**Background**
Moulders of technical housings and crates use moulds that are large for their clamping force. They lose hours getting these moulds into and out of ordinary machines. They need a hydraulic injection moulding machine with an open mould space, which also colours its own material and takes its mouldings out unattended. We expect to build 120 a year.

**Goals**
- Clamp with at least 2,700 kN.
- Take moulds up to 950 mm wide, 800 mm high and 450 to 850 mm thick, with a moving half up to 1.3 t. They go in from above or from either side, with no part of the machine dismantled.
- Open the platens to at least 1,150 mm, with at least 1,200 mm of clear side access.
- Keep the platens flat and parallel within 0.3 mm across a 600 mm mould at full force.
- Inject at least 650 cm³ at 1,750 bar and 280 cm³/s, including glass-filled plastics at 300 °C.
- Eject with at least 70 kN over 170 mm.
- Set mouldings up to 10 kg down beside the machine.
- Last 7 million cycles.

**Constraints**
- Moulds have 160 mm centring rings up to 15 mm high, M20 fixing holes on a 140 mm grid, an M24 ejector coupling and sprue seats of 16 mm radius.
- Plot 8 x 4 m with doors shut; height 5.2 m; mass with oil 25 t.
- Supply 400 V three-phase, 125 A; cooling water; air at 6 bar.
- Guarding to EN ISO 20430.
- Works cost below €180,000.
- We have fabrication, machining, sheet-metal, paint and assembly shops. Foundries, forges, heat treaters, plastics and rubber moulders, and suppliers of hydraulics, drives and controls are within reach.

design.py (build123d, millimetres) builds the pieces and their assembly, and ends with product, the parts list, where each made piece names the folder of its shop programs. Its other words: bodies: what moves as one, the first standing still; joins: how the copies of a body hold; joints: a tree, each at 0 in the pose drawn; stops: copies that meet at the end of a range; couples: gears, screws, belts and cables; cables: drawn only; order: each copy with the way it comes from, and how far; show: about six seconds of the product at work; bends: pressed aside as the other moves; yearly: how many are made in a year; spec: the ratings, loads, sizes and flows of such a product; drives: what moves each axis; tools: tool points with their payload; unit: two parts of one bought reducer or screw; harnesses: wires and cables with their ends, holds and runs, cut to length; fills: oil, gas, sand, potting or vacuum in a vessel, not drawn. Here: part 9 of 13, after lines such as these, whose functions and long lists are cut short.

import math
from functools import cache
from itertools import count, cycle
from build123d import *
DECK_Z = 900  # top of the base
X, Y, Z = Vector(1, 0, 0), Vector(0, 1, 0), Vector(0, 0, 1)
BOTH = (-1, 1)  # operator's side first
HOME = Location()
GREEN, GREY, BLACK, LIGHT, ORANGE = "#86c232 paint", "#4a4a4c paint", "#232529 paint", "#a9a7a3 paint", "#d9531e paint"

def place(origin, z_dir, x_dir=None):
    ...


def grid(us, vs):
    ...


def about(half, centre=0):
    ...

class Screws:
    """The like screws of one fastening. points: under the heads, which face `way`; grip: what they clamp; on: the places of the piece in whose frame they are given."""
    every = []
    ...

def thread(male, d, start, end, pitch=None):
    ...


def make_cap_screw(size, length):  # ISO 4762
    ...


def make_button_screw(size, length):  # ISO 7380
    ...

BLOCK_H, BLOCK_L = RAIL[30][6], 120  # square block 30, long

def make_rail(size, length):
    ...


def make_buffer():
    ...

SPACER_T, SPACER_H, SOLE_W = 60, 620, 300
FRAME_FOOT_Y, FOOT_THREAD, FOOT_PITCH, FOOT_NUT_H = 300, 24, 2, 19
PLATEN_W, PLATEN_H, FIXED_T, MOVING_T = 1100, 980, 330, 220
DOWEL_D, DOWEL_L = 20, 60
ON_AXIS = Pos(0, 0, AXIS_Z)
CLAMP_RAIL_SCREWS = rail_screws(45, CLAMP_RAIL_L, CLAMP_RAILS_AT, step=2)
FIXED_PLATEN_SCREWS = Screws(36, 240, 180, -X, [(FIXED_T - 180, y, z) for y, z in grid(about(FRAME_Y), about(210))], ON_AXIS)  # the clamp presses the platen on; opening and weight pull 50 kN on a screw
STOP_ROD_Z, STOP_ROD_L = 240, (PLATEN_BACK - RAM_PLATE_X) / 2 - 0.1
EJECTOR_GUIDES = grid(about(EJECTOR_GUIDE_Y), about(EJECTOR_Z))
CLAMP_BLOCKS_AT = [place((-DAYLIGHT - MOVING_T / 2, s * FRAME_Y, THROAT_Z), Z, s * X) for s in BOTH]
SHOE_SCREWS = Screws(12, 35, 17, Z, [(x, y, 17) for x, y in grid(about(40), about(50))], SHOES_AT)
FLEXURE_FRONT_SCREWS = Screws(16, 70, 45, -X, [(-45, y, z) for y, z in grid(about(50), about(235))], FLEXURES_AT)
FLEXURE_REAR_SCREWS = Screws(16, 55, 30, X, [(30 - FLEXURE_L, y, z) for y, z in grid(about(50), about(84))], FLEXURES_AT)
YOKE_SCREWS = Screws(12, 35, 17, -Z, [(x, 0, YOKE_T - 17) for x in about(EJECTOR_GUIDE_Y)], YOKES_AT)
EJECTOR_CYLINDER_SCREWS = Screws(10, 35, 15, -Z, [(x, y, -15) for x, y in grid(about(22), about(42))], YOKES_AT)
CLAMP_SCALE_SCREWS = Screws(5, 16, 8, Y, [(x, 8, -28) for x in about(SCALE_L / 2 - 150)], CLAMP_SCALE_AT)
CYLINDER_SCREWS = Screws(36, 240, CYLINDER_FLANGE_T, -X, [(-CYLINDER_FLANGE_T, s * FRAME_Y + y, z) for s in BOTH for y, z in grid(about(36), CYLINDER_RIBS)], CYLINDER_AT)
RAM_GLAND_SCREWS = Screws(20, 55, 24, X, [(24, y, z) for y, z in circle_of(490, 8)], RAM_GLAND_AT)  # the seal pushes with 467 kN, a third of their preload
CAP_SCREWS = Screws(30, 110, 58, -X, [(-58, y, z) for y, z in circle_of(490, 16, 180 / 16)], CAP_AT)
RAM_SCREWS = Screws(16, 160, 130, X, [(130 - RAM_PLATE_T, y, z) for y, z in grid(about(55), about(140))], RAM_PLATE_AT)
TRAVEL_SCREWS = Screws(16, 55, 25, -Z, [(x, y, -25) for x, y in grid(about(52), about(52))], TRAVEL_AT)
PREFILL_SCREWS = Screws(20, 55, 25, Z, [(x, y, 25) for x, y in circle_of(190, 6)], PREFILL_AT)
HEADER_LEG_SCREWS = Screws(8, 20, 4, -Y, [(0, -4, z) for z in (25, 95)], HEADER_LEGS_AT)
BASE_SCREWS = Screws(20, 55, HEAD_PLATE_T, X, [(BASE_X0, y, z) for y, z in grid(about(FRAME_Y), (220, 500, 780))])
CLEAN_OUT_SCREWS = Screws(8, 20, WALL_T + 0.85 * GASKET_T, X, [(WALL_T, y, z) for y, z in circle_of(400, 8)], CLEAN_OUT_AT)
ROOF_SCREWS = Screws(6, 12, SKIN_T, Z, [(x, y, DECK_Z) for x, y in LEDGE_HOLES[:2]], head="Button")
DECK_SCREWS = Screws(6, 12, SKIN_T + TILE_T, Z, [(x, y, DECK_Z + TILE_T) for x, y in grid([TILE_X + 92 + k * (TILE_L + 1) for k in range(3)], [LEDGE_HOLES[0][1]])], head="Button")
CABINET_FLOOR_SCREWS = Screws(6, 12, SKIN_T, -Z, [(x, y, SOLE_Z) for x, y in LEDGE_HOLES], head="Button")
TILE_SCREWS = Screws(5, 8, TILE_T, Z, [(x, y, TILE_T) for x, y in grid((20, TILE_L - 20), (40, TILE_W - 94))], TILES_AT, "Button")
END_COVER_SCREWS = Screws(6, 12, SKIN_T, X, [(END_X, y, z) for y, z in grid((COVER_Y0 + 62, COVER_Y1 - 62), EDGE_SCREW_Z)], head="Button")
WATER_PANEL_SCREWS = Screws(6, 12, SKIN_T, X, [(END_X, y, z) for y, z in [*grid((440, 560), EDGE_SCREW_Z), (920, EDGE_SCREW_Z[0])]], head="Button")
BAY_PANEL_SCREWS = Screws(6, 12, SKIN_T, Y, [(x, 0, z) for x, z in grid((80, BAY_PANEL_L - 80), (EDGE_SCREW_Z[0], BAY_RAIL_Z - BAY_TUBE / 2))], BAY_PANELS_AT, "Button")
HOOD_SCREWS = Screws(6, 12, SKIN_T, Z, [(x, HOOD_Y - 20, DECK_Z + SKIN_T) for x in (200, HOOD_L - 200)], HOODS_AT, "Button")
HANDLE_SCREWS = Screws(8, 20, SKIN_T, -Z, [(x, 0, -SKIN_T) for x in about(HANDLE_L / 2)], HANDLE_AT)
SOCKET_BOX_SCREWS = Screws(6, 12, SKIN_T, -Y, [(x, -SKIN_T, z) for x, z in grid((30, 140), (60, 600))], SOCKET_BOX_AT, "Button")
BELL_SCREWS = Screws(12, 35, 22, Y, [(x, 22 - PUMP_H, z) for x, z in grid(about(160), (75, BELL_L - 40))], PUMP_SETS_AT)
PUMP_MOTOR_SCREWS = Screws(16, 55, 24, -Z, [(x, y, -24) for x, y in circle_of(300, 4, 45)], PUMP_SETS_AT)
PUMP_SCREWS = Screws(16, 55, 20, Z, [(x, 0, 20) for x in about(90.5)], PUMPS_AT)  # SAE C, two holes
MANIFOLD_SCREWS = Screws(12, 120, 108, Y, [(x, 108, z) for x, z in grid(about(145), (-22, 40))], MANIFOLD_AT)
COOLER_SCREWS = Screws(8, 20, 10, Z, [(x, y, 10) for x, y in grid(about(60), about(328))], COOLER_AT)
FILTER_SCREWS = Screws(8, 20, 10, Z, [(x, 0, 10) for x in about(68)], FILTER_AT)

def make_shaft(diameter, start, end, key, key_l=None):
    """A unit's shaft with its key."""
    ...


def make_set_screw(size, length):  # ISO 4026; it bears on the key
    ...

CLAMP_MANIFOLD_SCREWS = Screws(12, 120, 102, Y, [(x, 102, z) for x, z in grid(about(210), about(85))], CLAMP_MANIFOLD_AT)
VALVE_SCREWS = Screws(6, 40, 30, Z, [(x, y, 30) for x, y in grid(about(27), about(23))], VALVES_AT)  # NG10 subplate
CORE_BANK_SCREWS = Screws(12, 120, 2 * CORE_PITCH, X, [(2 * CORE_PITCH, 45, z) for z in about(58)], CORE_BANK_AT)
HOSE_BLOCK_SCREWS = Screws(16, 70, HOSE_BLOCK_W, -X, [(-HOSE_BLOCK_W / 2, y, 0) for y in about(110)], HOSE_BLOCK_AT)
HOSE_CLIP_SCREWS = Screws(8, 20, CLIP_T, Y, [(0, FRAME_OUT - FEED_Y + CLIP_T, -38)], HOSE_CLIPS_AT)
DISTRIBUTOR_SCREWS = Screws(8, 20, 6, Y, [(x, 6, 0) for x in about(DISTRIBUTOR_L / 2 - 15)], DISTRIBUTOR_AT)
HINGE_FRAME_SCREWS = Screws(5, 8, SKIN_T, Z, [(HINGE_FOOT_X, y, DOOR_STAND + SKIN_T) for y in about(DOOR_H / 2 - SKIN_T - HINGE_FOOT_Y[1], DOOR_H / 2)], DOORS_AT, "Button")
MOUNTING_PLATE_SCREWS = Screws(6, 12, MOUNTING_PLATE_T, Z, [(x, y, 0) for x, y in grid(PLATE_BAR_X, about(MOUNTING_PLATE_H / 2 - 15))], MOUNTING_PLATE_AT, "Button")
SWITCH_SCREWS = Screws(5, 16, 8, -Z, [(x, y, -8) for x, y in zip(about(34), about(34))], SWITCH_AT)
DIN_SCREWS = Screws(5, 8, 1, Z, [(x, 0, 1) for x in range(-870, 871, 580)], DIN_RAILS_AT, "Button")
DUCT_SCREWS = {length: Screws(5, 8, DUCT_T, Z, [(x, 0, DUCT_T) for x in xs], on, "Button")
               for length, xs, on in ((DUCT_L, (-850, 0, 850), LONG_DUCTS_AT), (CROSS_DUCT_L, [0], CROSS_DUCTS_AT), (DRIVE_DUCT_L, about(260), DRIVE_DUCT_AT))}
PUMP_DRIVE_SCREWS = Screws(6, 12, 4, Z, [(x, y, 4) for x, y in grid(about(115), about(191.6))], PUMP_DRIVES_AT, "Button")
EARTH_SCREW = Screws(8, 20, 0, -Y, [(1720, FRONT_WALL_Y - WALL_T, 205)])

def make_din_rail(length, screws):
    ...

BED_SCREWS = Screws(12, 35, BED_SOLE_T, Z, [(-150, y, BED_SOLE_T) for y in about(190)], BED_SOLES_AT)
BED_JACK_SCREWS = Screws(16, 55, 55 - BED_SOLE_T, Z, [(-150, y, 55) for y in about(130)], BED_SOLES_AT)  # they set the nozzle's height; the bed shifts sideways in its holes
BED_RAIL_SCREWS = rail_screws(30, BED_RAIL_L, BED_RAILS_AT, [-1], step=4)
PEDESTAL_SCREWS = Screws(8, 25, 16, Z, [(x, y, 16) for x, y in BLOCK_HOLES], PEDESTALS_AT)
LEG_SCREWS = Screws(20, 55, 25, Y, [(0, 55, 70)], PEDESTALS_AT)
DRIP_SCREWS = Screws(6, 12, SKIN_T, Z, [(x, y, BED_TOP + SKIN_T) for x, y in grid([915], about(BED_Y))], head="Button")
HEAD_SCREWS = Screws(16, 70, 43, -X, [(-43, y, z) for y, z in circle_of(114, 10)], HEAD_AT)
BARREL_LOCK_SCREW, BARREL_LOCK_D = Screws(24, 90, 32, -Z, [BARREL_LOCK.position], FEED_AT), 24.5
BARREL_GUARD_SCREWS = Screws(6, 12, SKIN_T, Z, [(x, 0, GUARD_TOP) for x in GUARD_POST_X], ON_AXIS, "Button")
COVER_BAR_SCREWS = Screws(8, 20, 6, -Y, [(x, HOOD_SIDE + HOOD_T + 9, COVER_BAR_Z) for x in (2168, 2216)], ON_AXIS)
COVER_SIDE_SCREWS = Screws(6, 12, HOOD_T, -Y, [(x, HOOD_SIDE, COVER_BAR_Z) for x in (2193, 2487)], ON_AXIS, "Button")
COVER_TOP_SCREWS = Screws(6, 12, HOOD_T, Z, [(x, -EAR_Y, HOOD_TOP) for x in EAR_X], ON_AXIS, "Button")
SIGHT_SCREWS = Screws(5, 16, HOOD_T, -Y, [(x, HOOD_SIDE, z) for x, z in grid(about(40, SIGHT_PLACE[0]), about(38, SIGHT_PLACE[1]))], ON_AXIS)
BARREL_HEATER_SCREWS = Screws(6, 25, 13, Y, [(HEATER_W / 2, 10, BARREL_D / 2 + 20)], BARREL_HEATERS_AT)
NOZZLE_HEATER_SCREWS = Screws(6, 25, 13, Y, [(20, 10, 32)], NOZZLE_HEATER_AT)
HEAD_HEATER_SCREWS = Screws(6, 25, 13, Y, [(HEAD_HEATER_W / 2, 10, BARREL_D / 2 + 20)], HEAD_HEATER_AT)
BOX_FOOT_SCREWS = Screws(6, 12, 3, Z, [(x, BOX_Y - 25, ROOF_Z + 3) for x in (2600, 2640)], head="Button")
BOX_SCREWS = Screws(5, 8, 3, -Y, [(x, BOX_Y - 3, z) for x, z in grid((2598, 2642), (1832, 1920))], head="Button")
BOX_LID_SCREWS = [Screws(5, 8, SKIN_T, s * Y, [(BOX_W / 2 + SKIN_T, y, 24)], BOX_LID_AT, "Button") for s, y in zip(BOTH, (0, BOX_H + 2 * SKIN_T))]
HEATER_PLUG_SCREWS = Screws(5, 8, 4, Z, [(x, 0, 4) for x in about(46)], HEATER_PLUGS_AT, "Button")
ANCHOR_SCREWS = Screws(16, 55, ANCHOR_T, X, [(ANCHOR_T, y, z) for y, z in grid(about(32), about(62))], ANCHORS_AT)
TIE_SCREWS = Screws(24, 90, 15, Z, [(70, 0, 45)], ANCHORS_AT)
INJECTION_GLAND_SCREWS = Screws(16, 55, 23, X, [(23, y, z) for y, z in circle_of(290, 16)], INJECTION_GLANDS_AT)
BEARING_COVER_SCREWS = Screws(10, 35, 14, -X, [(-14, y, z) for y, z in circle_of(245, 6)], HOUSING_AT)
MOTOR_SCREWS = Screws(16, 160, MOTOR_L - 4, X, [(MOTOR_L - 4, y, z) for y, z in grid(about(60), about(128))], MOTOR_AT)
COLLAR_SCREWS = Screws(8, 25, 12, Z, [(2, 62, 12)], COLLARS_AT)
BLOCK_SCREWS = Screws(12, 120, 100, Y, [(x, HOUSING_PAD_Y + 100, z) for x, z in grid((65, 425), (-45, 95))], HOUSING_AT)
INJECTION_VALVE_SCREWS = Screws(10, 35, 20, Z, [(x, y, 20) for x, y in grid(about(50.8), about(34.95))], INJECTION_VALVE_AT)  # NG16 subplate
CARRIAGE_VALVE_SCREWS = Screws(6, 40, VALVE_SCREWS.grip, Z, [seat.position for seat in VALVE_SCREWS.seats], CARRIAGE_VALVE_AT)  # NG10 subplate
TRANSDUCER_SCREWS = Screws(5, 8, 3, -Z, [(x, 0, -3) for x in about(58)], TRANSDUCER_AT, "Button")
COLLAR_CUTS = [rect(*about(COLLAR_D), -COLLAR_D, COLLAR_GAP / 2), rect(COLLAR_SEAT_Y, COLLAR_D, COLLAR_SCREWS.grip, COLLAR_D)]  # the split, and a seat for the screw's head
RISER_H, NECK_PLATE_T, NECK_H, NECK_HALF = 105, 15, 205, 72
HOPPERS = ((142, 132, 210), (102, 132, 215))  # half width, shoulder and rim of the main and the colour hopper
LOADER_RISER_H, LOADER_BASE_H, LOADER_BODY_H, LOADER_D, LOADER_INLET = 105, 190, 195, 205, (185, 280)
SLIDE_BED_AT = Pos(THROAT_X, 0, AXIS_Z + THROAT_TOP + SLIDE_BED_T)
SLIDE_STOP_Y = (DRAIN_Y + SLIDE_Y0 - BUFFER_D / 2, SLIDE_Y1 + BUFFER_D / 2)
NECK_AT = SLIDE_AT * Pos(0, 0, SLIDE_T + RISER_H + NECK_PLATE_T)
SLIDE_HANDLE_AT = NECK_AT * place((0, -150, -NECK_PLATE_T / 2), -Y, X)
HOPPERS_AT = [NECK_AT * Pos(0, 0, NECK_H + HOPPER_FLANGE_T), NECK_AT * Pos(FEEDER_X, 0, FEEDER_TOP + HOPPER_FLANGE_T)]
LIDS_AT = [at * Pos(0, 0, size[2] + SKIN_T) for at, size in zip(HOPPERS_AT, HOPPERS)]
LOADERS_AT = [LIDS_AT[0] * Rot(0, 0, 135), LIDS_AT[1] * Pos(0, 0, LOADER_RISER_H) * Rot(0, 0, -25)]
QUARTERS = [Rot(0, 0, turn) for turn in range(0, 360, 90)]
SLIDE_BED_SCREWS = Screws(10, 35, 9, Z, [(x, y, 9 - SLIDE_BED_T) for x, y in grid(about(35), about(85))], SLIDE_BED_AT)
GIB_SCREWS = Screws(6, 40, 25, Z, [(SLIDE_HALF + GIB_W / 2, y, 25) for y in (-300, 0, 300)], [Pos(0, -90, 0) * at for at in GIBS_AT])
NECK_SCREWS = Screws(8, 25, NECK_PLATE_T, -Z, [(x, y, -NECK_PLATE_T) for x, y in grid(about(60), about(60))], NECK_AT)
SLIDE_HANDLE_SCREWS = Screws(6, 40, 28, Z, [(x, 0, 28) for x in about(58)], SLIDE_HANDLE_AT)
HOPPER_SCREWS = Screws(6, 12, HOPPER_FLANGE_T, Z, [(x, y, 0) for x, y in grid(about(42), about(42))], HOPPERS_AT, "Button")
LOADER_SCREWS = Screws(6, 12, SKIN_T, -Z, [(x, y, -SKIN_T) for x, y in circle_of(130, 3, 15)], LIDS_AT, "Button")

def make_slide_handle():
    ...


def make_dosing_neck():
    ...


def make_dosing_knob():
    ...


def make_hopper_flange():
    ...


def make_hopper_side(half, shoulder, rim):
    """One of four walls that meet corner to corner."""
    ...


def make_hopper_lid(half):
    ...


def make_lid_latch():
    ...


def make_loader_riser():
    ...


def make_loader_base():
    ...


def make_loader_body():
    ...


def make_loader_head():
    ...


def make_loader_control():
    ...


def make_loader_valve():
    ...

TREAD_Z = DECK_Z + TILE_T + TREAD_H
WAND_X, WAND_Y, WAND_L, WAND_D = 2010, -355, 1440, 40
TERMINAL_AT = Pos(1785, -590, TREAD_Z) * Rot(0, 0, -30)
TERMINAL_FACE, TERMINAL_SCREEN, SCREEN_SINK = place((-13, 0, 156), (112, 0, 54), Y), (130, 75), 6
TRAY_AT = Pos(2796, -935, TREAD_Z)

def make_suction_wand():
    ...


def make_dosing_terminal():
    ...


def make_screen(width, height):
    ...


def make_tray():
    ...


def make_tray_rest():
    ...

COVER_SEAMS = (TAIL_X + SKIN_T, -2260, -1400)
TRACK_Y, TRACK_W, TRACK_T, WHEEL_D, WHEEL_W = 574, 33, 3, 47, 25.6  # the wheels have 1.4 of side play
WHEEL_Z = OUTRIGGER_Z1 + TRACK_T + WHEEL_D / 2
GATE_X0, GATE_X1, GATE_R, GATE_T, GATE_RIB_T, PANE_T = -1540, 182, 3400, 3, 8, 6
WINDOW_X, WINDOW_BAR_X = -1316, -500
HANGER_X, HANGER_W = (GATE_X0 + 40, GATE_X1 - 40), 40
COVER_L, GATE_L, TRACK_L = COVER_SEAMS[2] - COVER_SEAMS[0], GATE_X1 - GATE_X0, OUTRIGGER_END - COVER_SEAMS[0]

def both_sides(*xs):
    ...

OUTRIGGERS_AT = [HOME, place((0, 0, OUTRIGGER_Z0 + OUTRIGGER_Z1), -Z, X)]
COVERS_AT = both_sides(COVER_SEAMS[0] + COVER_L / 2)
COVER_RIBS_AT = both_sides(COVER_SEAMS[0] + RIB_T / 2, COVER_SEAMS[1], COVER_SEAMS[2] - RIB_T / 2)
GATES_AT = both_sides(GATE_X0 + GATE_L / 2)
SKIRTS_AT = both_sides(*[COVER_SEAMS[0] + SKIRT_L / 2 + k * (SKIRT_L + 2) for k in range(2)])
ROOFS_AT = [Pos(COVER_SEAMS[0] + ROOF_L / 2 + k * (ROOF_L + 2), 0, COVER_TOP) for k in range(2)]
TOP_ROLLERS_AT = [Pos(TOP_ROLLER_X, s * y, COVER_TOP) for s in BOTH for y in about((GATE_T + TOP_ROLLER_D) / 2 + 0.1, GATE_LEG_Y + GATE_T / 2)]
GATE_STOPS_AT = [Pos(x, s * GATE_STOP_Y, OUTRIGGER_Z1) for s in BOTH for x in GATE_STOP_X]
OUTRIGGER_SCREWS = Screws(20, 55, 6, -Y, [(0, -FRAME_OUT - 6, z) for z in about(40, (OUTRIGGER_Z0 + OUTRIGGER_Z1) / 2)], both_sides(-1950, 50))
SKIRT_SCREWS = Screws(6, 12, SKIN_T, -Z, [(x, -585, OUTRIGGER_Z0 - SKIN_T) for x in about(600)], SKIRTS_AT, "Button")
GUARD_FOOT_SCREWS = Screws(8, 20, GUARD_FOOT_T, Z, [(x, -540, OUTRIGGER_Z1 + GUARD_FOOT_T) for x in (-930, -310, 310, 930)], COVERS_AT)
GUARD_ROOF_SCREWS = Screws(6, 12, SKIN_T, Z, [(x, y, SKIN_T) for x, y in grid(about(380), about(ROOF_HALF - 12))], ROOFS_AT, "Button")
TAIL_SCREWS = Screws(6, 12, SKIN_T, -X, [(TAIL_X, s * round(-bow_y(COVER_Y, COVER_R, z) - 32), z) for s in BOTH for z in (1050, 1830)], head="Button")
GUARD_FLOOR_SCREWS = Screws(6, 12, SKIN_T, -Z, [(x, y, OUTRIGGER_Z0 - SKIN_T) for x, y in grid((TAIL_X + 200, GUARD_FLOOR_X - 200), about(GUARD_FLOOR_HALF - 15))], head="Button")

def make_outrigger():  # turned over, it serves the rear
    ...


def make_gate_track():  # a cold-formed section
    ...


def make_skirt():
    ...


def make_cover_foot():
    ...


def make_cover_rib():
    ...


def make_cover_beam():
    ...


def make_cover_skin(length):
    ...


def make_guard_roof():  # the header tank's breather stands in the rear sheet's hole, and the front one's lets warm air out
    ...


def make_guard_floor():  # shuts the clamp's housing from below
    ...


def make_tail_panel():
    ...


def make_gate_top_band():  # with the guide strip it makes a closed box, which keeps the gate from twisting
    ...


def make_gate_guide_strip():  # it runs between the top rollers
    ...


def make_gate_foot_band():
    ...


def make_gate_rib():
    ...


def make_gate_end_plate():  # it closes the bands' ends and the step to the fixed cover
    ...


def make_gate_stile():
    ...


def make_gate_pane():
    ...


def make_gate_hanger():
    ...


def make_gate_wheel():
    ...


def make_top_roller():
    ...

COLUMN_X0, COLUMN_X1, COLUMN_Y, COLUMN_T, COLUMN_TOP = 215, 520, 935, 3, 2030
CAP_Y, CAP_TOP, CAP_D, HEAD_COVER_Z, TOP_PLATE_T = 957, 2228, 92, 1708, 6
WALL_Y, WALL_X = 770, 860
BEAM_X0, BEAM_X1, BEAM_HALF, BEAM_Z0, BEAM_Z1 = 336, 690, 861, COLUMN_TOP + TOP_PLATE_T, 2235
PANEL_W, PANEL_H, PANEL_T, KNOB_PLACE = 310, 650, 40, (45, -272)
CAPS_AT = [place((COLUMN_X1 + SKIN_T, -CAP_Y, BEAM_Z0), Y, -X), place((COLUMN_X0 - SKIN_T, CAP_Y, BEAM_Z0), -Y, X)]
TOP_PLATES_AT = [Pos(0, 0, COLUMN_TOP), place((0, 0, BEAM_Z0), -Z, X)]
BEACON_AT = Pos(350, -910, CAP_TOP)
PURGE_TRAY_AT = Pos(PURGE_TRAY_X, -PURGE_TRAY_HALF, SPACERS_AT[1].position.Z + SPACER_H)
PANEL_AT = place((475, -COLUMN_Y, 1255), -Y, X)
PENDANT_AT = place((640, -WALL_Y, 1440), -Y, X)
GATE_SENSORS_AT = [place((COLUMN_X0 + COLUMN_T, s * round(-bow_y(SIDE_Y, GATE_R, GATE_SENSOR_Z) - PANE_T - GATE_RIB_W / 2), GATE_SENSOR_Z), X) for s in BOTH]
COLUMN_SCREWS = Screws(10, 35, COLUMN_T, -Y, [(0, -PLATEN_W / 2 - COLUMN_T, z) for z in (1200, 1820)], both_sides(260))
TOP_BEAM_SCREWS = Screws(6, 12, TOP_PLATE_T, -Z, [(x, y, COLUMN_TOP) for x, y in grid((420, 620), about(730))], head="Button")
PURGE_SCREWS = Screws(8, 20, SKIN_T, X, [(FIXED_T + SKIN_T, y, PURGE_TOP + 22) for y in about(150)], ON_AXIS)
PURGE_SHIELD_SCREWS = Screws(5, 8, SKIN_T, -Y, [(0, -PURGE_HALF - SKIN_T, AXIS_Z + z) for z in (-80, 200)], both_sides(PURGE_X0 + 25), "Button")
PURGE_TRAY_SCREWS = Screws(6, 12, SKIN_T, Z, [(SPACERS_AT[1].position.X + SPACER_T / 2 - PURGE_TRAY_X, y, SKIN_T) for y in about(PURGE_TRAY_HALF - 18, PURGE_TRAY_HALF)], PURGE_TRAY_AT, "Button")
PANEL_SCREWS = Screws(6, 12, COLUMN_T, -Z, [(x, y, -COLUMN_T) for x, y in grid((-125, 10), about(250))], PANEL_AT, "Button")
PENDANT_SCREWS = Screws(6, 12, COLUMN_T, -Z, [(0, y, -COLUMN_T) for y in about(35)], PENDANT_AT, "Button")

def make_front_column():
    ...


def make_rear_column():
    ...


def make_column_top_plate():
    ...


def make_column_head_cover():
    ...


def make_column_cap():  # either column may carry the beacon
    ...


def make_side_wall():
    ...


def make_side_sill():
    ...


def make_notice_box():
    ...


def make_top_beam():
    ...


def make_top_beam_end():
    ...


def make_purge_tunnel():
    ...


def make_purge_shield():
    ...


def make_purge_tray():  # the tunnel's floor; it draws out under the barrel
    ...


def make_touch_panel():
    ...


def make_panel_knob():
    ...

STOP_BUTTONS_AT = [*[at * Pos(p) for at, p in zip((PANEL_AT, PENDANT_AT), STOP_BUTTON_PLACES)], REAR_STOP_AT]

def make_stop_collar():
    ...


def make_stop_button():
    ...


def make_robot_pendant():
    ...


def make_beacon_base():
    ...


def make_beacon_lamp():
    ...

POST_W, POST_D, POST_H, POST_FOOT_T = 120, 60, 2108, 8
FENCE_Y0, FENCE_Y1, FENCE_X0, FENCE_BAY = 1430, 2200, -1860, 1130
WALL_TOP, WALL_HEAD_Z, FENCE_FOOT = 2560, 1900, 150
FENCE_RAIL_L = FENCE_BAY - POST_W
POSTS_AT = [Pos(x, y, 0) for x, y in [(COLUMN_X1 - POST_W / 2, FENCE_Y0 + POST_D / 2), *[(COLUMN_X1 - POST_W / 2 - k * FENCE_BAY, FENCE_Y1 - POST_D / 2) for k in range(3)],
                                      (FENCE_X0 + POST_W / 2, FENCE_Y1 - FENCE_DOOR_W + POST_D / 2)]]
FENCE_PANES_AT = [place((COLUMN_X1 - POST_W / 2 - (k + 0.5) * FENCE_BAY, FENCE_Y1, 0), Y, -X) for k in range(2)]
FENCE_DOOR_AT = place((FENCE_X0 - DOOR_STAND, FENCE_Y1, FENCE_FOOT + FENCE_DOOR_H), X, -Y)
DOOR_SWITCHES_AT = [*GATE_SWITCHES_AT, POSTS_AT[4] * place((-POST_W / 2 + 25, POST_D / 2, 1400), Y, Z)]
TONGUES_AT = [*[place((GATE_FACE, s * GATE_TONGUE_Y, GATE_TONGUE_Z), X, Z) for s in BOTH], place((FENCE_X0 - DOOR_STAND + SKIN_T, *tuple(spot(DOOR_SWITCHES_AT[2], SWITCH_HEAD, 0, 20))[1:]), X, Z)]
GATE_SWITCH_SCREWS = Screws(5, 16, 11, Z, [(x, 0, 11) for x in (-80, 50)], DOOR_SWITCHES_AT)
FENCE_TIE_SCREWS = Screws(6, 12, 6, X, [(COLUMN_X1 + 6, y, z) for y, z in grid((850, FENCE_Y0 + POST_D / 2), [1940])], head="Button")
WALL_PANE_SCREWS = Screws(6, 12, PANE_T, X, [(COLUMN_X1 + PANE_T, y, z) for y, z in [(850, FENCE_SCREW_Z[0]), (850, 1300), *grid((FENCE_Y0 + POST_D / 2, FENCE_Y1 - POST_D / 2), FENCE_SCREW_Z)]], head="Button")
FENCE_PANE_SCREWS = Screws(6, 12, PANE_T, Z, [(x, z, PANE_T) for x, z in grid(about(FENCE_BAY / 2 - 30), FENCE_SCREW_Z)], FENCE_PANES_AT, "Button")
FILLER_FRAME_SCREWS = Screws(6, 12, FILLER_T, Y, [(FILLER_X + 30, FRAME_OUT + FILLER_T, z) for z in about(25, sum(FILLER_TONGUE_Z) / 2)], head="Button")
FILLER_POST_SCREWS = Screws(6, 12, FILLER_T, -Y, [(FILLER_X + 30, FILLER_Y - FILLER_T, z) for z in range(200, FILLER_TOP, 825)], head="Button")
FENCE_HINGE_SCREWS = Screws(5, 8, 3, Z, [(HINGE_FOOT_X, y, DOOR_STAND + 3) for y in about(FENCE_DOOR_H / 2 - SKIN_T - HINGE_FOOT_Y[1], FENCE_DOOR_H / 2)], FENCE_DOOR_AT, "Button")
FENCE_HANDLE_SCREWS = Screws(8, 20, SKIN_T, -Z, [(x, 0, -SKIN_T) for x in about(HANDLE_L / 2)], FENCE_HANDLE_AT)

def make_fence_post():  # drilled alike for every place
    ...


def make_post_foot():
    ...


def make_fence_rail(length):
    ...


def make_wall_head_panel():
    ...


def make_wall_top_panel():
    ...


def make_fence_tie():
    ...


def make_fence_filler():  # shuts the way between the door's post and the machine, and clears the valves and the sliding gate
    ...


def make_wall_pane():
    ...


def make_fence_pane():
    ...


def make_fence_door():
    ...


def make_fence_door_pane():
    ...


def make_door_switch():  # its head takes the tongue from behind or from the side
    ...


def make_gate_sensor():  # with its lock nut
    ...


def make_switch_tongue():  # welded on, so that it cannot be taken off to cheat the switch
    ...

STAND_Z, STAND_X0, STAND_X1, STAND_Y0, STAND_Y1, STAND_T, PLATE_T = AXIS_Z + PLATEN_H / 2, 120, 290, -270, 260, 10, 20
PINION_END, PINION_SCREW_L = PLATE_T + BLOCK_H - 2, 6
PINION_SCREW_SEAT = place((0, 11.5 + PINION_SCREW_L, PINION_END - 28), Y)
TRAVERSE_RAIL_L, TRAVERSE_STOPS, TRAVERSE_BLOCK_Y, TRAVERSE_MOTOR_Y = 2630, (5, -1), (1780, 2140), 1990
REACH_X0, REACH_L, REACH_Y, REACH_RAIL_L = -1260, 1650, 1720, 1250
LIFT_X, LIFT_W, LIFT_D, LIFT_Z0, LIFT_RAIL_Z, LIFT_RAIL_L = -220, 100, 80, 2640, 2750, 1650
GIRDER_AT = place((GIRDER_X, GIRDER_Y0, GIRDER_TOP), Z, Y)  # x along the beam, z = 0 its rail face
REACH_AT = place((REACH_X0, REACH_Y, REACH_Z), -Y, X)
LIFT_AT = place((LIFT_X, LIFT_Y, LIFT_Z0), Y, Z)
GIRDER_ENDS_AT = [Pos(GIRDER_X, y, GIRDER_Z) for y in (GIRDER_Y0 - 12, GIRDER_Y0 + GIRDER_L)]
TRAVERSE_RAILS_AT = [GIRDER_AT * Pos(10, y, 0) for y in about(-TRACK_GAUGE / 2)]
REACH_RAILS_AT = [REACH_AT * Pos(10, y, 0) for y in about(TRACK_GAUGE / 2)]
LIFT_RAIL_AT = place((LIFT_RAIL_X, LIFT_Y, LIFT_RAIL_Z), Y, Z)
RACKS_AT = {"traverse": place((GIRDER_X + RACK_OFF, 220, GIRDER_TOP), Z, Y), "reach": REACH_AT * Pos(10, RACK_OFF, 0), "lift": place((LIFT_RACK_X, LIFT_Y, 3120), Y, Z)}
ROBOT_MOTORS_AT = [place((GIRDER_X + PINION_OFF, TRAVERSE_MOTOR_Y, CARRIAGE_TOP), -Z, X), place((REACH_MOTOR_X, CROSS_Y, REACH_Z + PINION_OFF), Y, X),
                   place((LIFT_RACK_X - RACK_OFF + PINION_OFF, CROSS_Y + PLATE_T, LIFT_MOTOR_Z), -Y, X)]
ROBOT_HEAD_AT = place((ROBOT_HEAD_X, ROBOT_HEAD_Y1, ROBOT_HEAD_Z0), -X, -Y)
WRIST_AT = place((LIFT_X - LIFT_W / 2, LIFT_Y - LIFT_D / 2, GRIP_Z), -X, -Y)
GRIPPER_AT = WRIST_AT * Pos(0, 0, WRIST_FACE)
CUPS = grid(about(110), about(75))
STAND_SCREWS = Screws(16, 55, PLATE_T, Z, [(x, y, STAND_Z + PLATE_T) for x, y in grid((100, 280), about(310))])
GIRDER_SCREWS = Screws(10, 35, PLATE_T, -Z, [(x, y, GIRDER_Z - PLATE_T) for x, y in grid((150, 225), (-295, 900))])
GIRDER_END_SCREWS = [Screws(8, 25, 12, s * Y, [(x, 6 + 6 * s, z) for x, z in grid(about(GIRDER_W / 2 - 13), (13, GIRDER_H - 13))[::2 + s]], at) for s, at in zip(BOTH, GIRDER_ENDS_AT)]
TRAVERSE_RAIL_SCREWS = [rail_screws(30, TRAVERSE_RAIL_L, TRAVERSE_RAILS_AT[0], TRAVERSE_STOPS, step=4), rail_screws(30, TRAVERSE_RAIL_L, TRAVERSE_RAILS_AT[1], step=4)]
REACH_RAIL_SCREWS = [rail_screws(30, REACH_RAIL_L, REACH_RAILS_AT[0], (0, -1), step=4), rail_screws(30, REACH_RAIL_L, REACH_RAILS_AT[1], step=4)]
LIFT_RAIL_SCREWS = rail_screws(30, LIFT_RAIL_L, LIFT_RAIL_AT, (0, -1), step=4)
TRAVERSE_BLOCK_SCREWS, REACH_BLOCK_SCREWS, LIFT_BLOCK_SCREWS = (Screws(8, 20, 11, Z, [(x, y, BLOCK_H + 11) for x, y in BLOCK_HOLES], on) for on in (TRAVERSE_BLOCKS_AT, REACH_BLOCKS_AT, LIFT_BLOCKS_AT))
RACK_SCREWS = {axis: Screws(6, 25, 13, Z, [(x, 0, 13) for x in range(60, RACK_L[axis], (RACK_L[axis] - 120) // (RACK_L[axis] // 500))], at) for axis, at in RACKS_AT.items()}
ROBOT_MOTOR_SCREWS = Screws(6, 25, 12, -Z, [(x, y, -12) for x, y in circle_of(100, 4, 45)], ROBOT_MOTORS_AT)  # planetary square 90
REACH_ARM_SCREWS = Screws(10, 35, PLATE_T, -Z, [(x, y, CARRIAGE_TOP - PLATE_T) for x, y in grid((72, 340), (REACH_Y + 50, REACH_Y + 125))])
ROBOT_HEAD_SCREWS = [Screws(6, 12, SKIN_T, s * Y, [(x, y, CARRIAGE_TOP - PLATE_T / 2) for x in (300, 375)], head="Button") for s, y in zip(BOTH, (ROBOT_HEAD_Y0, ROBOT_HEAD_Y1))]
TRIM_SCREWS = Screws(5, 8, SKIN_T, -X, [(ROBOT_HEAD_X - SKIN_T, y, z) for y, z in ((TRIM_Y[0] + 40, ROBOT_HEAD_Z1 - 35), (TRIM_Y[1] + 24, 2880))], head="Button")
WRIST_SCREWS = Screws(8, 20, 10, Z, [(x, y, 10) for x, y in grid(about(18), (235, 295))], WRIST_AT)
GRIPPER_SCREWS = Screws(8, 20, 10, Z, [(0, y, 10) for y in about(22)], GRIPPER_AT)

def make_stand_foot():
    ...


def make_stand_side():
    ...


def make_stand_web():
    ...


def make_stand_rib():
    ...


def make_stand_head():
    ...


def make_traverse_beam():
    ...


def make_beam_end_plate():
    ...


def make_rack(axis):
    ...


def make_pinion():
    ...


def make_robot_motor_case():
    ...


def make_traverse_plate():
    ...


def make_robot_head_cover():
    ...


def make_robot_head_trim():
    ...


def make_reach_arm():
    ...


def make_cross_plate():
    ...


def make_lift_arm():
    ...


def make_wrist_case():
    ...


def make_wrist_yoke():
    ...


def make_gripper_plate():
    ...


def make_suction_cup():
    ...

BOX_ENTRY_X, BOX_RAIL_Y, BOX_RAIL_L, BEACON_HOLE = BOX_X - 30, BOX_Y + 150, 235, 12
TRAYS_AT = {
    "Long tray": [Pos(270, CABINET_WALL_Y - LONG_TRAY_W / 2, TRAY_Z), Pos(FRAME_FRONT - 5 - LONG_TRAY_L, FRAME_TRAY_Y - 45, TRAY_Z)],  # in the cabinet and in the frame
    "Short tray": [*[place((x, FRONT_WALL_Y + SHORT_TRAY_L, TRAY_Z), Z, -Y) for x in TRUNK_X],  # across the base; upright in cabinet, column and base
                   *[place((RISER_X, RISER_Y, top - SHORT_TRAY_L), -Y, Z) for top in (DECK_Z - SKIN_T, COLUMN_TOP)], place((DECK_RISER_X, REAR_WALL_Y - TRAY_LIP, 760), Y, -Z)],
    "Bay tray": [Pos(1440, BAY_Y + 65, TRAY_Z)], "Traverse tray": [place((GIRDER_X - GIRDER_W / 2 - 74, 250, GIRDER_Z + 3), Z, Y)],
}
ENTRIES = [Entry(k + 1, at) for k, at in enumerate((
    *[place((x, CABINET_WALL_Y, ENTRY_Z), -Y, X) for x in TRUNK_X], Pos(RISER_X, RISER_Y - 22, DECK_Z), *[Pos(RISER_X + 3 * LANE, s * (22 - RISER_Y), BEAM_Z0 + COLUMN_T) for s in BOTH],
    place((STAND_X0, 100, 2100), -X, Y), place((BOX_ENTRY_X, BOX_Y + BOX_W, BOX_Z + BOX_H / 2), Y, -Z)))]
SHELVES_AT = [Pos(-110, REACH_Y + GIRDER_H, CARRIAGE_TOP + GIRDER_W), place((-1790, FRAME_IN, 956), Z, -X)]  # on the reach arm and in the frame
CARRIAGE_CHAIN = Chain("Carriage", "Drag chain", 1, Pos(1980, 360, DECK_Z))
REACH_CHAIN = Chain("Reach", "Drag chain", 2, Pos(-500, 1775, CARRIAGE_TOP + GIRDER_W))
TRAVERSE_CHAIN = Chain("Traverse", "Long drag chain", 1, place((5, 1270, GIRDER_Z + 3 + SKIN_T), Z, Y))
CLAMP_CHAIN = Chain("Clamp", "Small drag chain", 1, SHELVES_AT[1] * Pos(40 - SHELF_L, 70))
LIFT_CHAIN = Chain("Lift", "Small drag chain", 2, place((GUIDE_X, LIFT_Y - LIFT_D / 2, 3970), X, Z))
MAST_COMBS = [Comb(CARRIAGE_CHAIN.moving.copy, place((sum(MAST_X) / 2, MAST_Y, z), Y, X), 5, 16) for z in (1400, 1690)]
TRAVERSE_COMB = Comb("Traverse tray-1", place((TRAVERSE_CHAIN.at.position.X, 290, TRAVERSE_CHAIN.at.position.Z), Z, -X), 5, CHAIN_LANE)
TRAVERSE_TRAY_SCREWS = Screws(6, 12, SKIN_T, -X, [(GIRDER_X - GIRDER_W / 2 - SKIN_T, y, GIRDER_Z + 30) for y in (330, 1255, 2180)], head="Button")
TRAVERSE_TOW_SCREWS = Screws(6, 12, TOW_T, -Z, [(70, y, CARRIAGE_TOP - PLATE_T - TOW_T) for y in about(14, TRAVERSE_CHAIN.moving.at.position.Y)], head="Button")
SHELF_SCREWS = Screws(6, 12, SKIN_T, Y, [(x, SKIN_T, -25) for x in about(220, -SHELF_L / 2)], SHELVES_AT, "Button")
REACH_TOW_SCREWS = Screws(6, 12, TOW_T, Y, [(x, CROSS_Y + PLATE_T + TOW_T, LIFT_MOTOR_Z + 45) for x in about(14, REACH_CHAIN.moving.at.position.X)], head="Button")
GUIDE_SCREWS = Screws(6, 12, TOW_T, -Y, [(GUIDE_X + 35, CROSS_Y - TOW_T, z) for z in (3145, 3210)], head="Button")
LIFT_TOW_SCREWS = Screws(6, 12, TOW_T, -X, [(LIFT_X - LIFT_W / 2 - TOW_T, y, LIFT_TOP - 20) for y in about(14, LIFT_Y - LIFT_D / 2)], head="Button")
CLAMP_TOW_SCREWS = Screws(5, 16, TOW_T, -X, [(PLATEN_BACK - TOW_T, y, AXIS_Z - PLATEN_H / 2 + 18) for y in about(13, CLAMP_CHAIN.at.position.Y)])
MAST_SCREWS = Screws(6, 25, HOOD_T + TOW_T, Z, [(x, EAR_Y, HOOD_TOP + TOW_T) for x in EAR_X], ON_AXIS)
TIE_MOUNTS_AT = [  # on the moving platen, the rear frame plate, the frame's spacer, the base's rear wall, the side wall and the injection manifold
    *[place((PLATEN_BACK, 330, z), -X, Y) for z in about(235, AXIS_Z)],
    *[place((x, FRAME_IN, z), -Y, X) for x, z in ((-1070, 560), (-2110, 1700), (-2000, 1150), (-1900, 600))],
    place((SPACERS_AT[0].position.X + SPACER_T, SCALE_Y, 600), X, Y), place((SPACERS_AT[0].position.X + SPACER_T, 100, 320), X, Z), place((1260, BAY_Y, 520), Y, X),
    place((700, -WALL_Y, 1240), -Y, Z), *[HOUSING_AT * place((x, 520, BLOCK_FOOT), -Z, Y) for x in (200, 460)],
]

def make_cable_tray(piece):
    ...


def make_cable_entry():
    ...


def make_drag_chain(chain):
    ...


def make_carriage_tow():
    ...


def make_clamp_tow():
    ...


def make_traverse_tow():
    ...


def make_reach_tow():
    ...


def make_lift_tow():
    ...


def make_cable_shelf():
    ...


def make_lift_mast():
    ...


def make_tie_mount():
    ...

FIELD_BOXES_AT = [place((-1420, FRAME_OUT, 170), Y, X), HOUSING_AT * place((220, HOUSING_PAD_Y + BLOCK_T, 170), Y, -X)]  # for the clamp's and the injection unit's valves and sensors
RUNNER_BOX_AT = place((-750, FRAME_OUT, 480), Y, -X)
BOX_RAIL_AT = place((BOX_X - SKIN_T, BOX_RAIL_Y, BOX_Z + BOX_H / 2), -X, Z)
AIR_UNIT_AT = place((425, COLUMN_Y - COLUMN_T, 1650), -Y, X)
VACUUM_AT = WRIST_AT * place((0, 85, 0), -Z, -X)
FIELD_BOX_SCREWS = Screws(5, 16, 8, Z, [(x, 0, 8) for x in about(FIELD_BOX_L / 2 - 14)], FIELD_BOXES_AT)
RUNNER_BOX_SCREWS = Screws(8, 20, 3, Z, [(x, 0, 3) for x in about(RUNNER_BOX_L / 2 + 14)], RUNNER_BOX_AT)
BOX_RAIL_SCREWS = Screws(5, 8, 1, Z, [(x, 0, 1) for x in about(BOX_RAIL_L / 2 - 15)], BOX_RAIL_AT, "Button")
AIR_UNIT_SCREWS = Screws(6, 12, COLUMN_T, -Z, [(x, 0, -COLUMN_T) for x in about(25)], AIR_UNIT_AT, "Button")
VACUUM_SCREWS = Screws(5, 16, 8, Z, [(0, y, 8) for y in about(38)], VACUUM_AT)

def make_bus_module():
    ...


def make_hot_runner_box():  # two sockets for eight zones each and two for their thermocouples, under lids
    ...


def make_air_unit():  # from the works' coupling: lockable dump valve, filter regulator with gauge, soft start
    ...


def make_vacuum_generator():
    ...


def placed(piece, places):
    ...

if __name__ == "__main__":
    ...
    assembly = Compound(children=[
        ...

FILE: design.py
        SLIDE_HANDLE_AT * make_slide_handle(),  # Slide handle-1
        NECK_AT * make_dosing_neck(),  # Dosing neck-1
        *placed(make_dosing_knob(), [NECK_AT * place((NECK_HALF, y, z), X) for y, z in grid(about(50), (102, 184))]),  # Dosing knob
        *placed(make_hopper_flange(), HOPPERS_AT),  # Hopper flange
        *placed(make_hopper_side(*HOPPERS[0]), [HOPPERS_AT[0] * turn for turn in QUARTERS]),  # Main hopper side
        *placed(make_hopper_side(*HOPPERS[1]), [HOPPERS_AT[1] * turn for turn in QUARTERS]),  # Colour hopper side
        LIDS_AT[0] * make_hopper_lid(HOPPERS[0][0]),  # Main hopper lid-1
        LIDS_AT[1] * make_hopper_lid(HOPPERS[1][0]),  # Colour hopper lid-1
        *placed(make_lid_latch(), [at * turn * Pos(0, size[0], 0) for at, size in zip(LIDS_AT, HOPPERS) for turn in QUARTERS]),  # Lid latch
        LIDS_AT[1] * make_loader_riser(),  # Loader riser-1
        *placed(make_loader_base(), LOADERS_AT),  # Loader base
        *placed(make_loader_body(), LOADERS_AT),  # Loader body
        *placed(make_loader_head(), [at * Pos(0, 0, LOADER_BASE_H + LOADER_BODY_H) for at in LOADERS_AT]),  # Loader head
        LIDS_AT[1] * Pos(0, 0, LOADER_RISER_H) * make_loader_control(),  # Loader control-1
        LIDS_AT[0] * make_loader_valve(),  # Loader valve-1
        Pos(WAND_X, WAND_Y, TREAD_Z + WAND_D / 2) * make_suction_wand(),  # Suction wand-1
        TERMINAL_AT * make_dosing_terminal(),  # Dosing terminal-1
        TERMINAL_AT * TERMINAL_FACE * Pos(0, 0, -SCREEN_SINK) * make_screen(*TERMINAL_SCREEN),  # Dosing screen-1
        TRAY_AT * make_tray(),  # Tray-1
        TRAY_AT * make_tray_rest(),  # Tray rest-1
        *placed(make_outrigger(), OUTRIGGERS_AT),  # Outrigger
        *placed(make_gate_track(), both_sides(COVER_SEAMS[0] + TRACK_L / 2)),  # Gate track
        *placed(make_skirt(), SKIRTS_AT),  # Skirt
        *placed(make_cover_foot(), COVERS_AT),  # Cover foot
        *placed(make_cover_rib(), COVER_RIBS_AT),  # Cover rib
        *placed(make_cover_beam(), COVERS_AT),  # Cover beam
        *placed(make_cover_skin(COVER_SEAMS[1] - COVER_SEAMS[0]), both_sides(sum(COVER_SEAMS[:2]) / 2)),  # Long cover skin
        *placed(make_cover_skin(COVER_SEAMS[2] - COVER_SEAMS[1]), both_sides(sum(COVER_SEAMS[1:]) / 2)),  # Short cover skin
        *placed(make_guard_roof(), ROOFS_AT),  # Guard roof
        HOME * make_guard_floor(),  # Guard floor-1
        HOME * make_tail_panel(),  # Tail panel-1
        *placed(make_gate_top_band(), GATES_AT),  # Gate top band
        *placed(make_gate_guide_strip(), GATES_AT),  # Gate guide strip
        *placed(make_gate_foot_band(), GATES_AT),  # Gate foot band
        *placed(make_gate_rib(), both_sides(WINDOW_X, WINDOW_BAR_X, GATE_X1 - GATE_RIB_T / 2)),  # Gate rib
        *placed(make_gate_end_plate(), both_sides(GATE_X0 - GATE_RIB_T / 2, GATE_X1 + GATE_RIB_T / 2)),  # Gate end plate
        *placed(make_gate_stile(), both_sides((GATE_X0 + WINDOW_X) / 2)),  # Gate stile
        *placed(make_gate_pane(), both_sides((WINDOW_X + GATE_X1) / 2)),  # Gate pane
        *placed(make_gate_hanger(), both_sides(*HANGER_X)),  # Gate hanger
        *placed(make_gate_wheel(), [at * place((0, -TRACK_Y, WHEEL_Z), Y) for at in both_sides(*HANGER_X)]),  # Gate wheel
        *placed(make_top_roller(), TOP_ROLLERS_AT),  # Top roller
        *placed(make_buffer(), GATE_STOPS_AT + [SLIDE_BED_AT * Pos(0, y, 0) for y in SLIDE_STOP_Y]),  # Buffer
        HOME * make_front_column(),  # Front column-1
        HOME * make_rear_column(),  # Rear column-1
        *placed(make_column_top_plate(), TOP_PLATES_AT),  # Column top plate
        *placed(make_column_head_cover(), both_sides((COLUMN_X0 + COLUMN_X1) / 2)[:1]),  # Column head cover
        *placed(make_column_cap(), CAPS_AT),  # Column cap
        HOME * make_side_wall(),  # Side wall-1
        Pos(WALL_X - COLUMN_T, 50 - WALL_Y, DECK_Z) * make_side_sill(),  # Side sill-1
        place((WALL_X, -WALL_Y - 88, HEAD_COVER_Z), Y, -X) * make_notice_box(),  # Notice box-1
        HOME * make_top_beam(),  # Top beam-1
        *placed(make_top_beam_end(), [Pos(0, s * (BEAM_HALF + COLUMN_T / 2), 0) for s in BOTH]),  # Top beam end
        ON_AXIS * make_purge_tunnel(),  # Purge tunnel-1
        ON_AXIS * make_purge_shield(),  # Purge shield-1
        PURGE_TRAY_AT * make_purge_tray(),  # Purge tray-1
        PANEL_AT * make_touch_panel(),  # Touch panel-1
        PANEL_AT * Pos(0, 22, PANEL_T) * make_screen(260, 445),  # Touch screen-1
        PANEL_AT * Pos(*KNOB_PLACE, PANEL_T) * make_panel_knob(),  # Panel knob-1
        *placed(make_stop_collar(), STOP_BUTTONS_AT),  # Stop collar
        *placed(make_stop_button(), STOP_BUTTONS_AT),  # Stop button
        PENDANT_AT * make_robot_pendant(),  # Robot pendant-1
        BEACON_AT * make_beacon_base(),  # Beacon base-1
        BEACON_AT * make_beacon_lamp(),  # Beacon lamp-1
        *placed(make_fence_post(), POSTS_AT),  # Fence post
        *placed(make_post_foot(), POSTS_AT),  # Post foot
        *placed(make_fence_rail(FENCE_RAIL_L), [at * Pos(POST_W / 2, 0, 0) for at in POSTS_AT[2:4]] + [POSTS_AT[4] * place((0, POST_D / 2, 0), Z, Y)]),  # Fence rail
        place((COLUMN_X1, FENCE_Y1 - POST_D, WALL_HEAD_Z), -X, -Y) * make_wall_head_panel(),  # Wall head panel-1
        place((COLUMN_X1, FENCE_Y1, POST_H), -X, -Y) * make_wall_top_panel(),  # Wall top panel-1
        HOME * make_fence_tie(),  # Fence tie-1
        HOME * make_fence_filler(),  # Fence filler-1
        HOME * make_wall_pane(),  # Wall pane-1
        *placed(make_fence_pane(), FENCE_PANES_AT),  # Fence pane
        FENCE_DOOR_AT * make_fence_door(),  # Fence door-1
        FENCE_DOOR_AT * make_fence_door_pane(),  # Fence door pane-1
        *placed(make_door_switch(), DOOR_SWITCHES_AT),  # Door switch
        *placed(make_gate_sensor(), GATE_SENSORS_AT),  # Gate sensor
        *placed(make_switch_tongue(), TONGUES_AT),  # Switch tongue
        HOME * make_stand_foot(),  # Stand foot-1
        *placed(make_stand_side(), [Pos(x, 0, 0) for x in (STAND_X0, STAND_X1 - STAND_T)]),  # Stand side
        *placed(make_stand_web(), [Pos(0, y, 0) for y in (STAND_Y0, STAND_Y1 - STAND_T)]),  # Stand web
        *placed(make_stand_rib(), [Pos(STAND_X1, y, STAND_Z + PLATE_T) for y in (STAND_Y0 + 45, STAND_Y1 - STAND_T)]),  # Stand rib
        HOME * make_stand_head(),  # Stand head-1
        GIRDER_AT * make_traverse_beam(),  # Traverse beam-1
        *placed(make_beam_end_plate(), GIRDER_ENDS_AT),  # Beam end plate
        *placed(make_rail(30, TRAVERSE_RAIL_L), TRAVERSE_RAILS_AT),  # Traverse rail
        *placed(make_rail(30, REACH_RAIL_L), REACH_RAILS_AT),  # Reach rail
        LIFT_RAIL_AT * make_rail(30, LIFT_RAIL_L),  # Lift rail-1
        RACKS_AT["traverse"] * make_rack("traverse"),  # Traverse rack-1
        *placed(make_rack("reach"), [RACKS_AT["reach"], RACKS_AT["lift"]]),  # Arm rack
        *placed(make_pinion(), ROBOT_MOTORS_AT),  # Pinion
        *placed(make_robot_motor_case(), ROBOT_MOTORS_AT),  # Robot motor case
        *placed(make_shaft(20, -80, PLATE_T + BLOCK_H - 4, 6, 32), ROBOT_MOTORS_AT),  # Robot motor shaft
        HOME * make_traverse_plate(),  # Traverse plate-1
        ROBOT_HEAD_AT * make_robot_head_cover(),  # Robot head cover-1
        HOME * make_robot_head_trim(),  # Robot head trim-1
        REACH_AT * make_reach_arm(),  # Reach arm-1
        HOME * make_cross_plate(),  # Cross plate-1
        LIFT_AT * make_lift_arm(),  # Lift arm-1
        WRIST_AT * make_wrist_case(),  # Wrist case-1
        WRIST_AT * make_wrist_yoke(),  # Wrist yoke-1
        GRIPPER_AT * make_gripper_plate(),  # Gripper plate-1
        *placed(make_suction_cup(), [GRIPPER_AT * Pos(x, y, 10) for x, y in CUPS]),  # Suction cup
        *placed(make_set_screw(5, PINION_SCREW_L), [at * PINION_SCREW_SEAT for at in ROBOT_MOTORS_AT]),  # Pinion screw
        *placed(make_cable_tray("Long tray"), TRAYS_AT["Long tray"]),  # Long tray
        *placed(make_cable_tray("Short tray"), TRAYS_AT["Short tray"]),  # Short tray
        *placed(make_cable_tray("Bay tray"), TRAYS_AT["Bay tray"]),  # Bay tray
        *placed(make_cable_tray("Traverse tray"), TRAYS_AT["Traverse tray"]),  # Traverse tray
        *placed(make_cable_shelf(), SHELVES_AT),  # Cable shelf
        *placed(make_cable_entry(), [entry.at for entry in ENTRIES]),  # Cable entry
        *placed(make_drag_chain(CARRIAGE_CHAIN), [CARRIAGE_CHAIN.at, REACH_CHAIN.at]),  # Drag chain
        TRAVERSE_CHAIN.at * make_drag_chain(TRAVERSE_CHAIN),  # Long drag chain-1
        *placed(make_drag_chain(CLAMP_CHAIN), [CLAMP_CHAIN.at, LIFT_CHAIN.at]),  # Small drag chain
        HOME * make_carriage_tow(),  # Carriage tow-1
        HOME * make_clamp_tow(),  # Clamp tow-1
        HOME * make_traverse_tow(),  # Traverse tow-1
        HOME * make_reach_tow(),  # Reach tow-1
        HOME * make_lift_tow(),  # Lift tow-1
        HOME * make_lift_mast(),  # Lift mast-1
        *placed(make_tie_mount(), TIE_MOUNTS_AT),  # Tie mount
        *placed(make_bus_module(), FIELD_BOXES_AT),  # Bus module
        RUNNER_BOX_AT * make_hot_runner_box(),  # Hot runner box-1
        BOX_RAIL_AT * make_din_rail(BOX_RAIL_L, BOX_RAIL_SCREWS),  # Box rail-1
        AIR_UNIT_AT * make_air_unit(),  # Air unit-1
        VACUUM_AT * make_vacuum_generator(),  # Vacuum generator-1

        *placed(make_button_screw(5, 8), Screws.places_of("Button screw M5x8")),  # Button screw M5x8
        *placed(make_button_screw(6, 12), Screws.places_of("Button screw M6x12")),  # Button screw M6x12
        *placed(make_cap_screw(5, 16), Screws.places_of("Cap screw M5x16")),  # Cap screw M5x16
        *placed(make_cap_screw(6, 25), Screws.places_of("Cap screw M6x25")),  # Cap screw M6x25
        *placed(make_cap_screw(6, 40), Screws.places_of("Cap screw M6x40")),  # Cap screw M6x40
        *placed(make_cap_screw(8, 20), Screws.places_of("Cap screw M8x20")),  # Cap screw M8x20
        *placed(make_cap_screw(8, 25), Screws.places_of("Cap screw M8x25")),  # Cap screw M8x25
        *placed(make_cap_screw(10, 35), Screws.places_of("Cap screw M10x35")),  # Cap screw M10x35
        *placed(make_cap_screw(12, 35), Screws.places_of("Cap screw M12x35")),  # Cap screw M12x35
        *placed(make_cap_screw(12, 120), Screws.places_of("Cap screw M12x120")),  # Cap screw M12x120
        *placed(make_cap_screw(16, 55), Screws.places_of("Cap screw M16x55")),  # Cap screw M16x55
        *placed(make_cap_screw(16, 70), Screws.places_of("Cap screw M16x70")),  # Cap screw M16x70
        *placed(make_cap_screw(16, 160), Screws.places_of("Cap screw M16x160")),  # Cap screw M16x160
        *placed(make_cap_screw(20, 55), Screws.places_of("Cap screw M20x55")),  # Cap screw M20x55
        *placed(make_cap_screw(24, 90), Screws.places_of("Cap screw M24x90")),  # Cap screw M24x90
        *placed(make_cap_screw(30, 110), Screws.places_of("Cap screw M30x110")),  # Cap screw M30x110
        *placed(make_cap_screw(36, 240), Screws.places_of("Cap screw M36x240")),  # Cap screw M36x240
    ])

PIECES = {
    "Frame plate": {"folder": "frame_plate", "material": "structural steel S355", "finish": BLACK},
    "Frame spacer": {"folder": "frame_spacer", "material": "structural steel S355", "finish": BLACK},
    "Frame sole": {"folder": "frame_sole", "material": "structural steel S355", "finish": BLACK, "threads": [thread(False, FOOT_THREAD, (0, y, 0), (0, y, SPACER_T), FOOT_PITCH) for y in about(FRAME_FOOT_Y)]},
    "Foot nut": {"bought": "lock nut M24 x 2", "material": "steel", "finish": "zinc steel", "grams": 110, "threads": [thread(False, FOOT_THREAD, (0, 0, 0), (0, 0, -FOOT_NUT_H), FOOT_PITCH)]},
    "Frame foot": {"bought": "levelling mount 250 x 75 for a tapped foot M24 x 2, 5000 kg", "material": "steel", "finish": LIGHT, "grams": 12000,
        "threads": [thread(True, FOOT_THREAD, (0, 0, 75), (0, 0, 190), FOOT_PITCH)]},
    "Clamp rail": {"bought": "heavy profile rail and carriage ball 45, flanged, 1095 long", "material": "bearing steel", "finish": "ground steel", "grams": 11400},
    "Dowel": {"bought": f"hardened pull dowel pin {DOWEL_D} m6 x {DOWEL_L}", "material": "bearing steel", "finish": "ground steel", "grams": 145},
    "Fixed platen": {"folder": "fixed_platen", "material": "ductile iron", "finish": BLACK},
    "Clamp block": {"bought": "heavy profile rail and carriage ball 45, flanged, 1095 long", "material": "bearing steel", "finish": "ground steel", "grams": 2790,
        "threads": SHOE_SCREWS.threads(CLAMP_BLOCKS_AT[0])},
    "Platen shoe": {"folder": "platen_shoe", "material": "steel C45", "finish": BLACK},
    "Moving platen": {"folder": "moving_platen", "material": "ductile iron", "finish": GREY,
        "threads": [thread(False, 24, (-MOVING_T, 0, STOP_ROD_Z), (45 - MOVING_T, 0, STOP_ROD_Z)), *[thread(False, 20, (-MOVING_T, y, z), (40 - MOVING_T, y, z)) for y, z in EJECTOR_GUIDES]]},
    "Flexure": {"folder": "flexure", "material": "alloy steel 42CrMo4", "finish": GREEN},
    "Stop rod": {"folder": "stop_rod", "material": "steel C45", "finish": "blackened steel", "threads": [thread(True, 24, (0, 0, 0), (0, 0, -36))]},
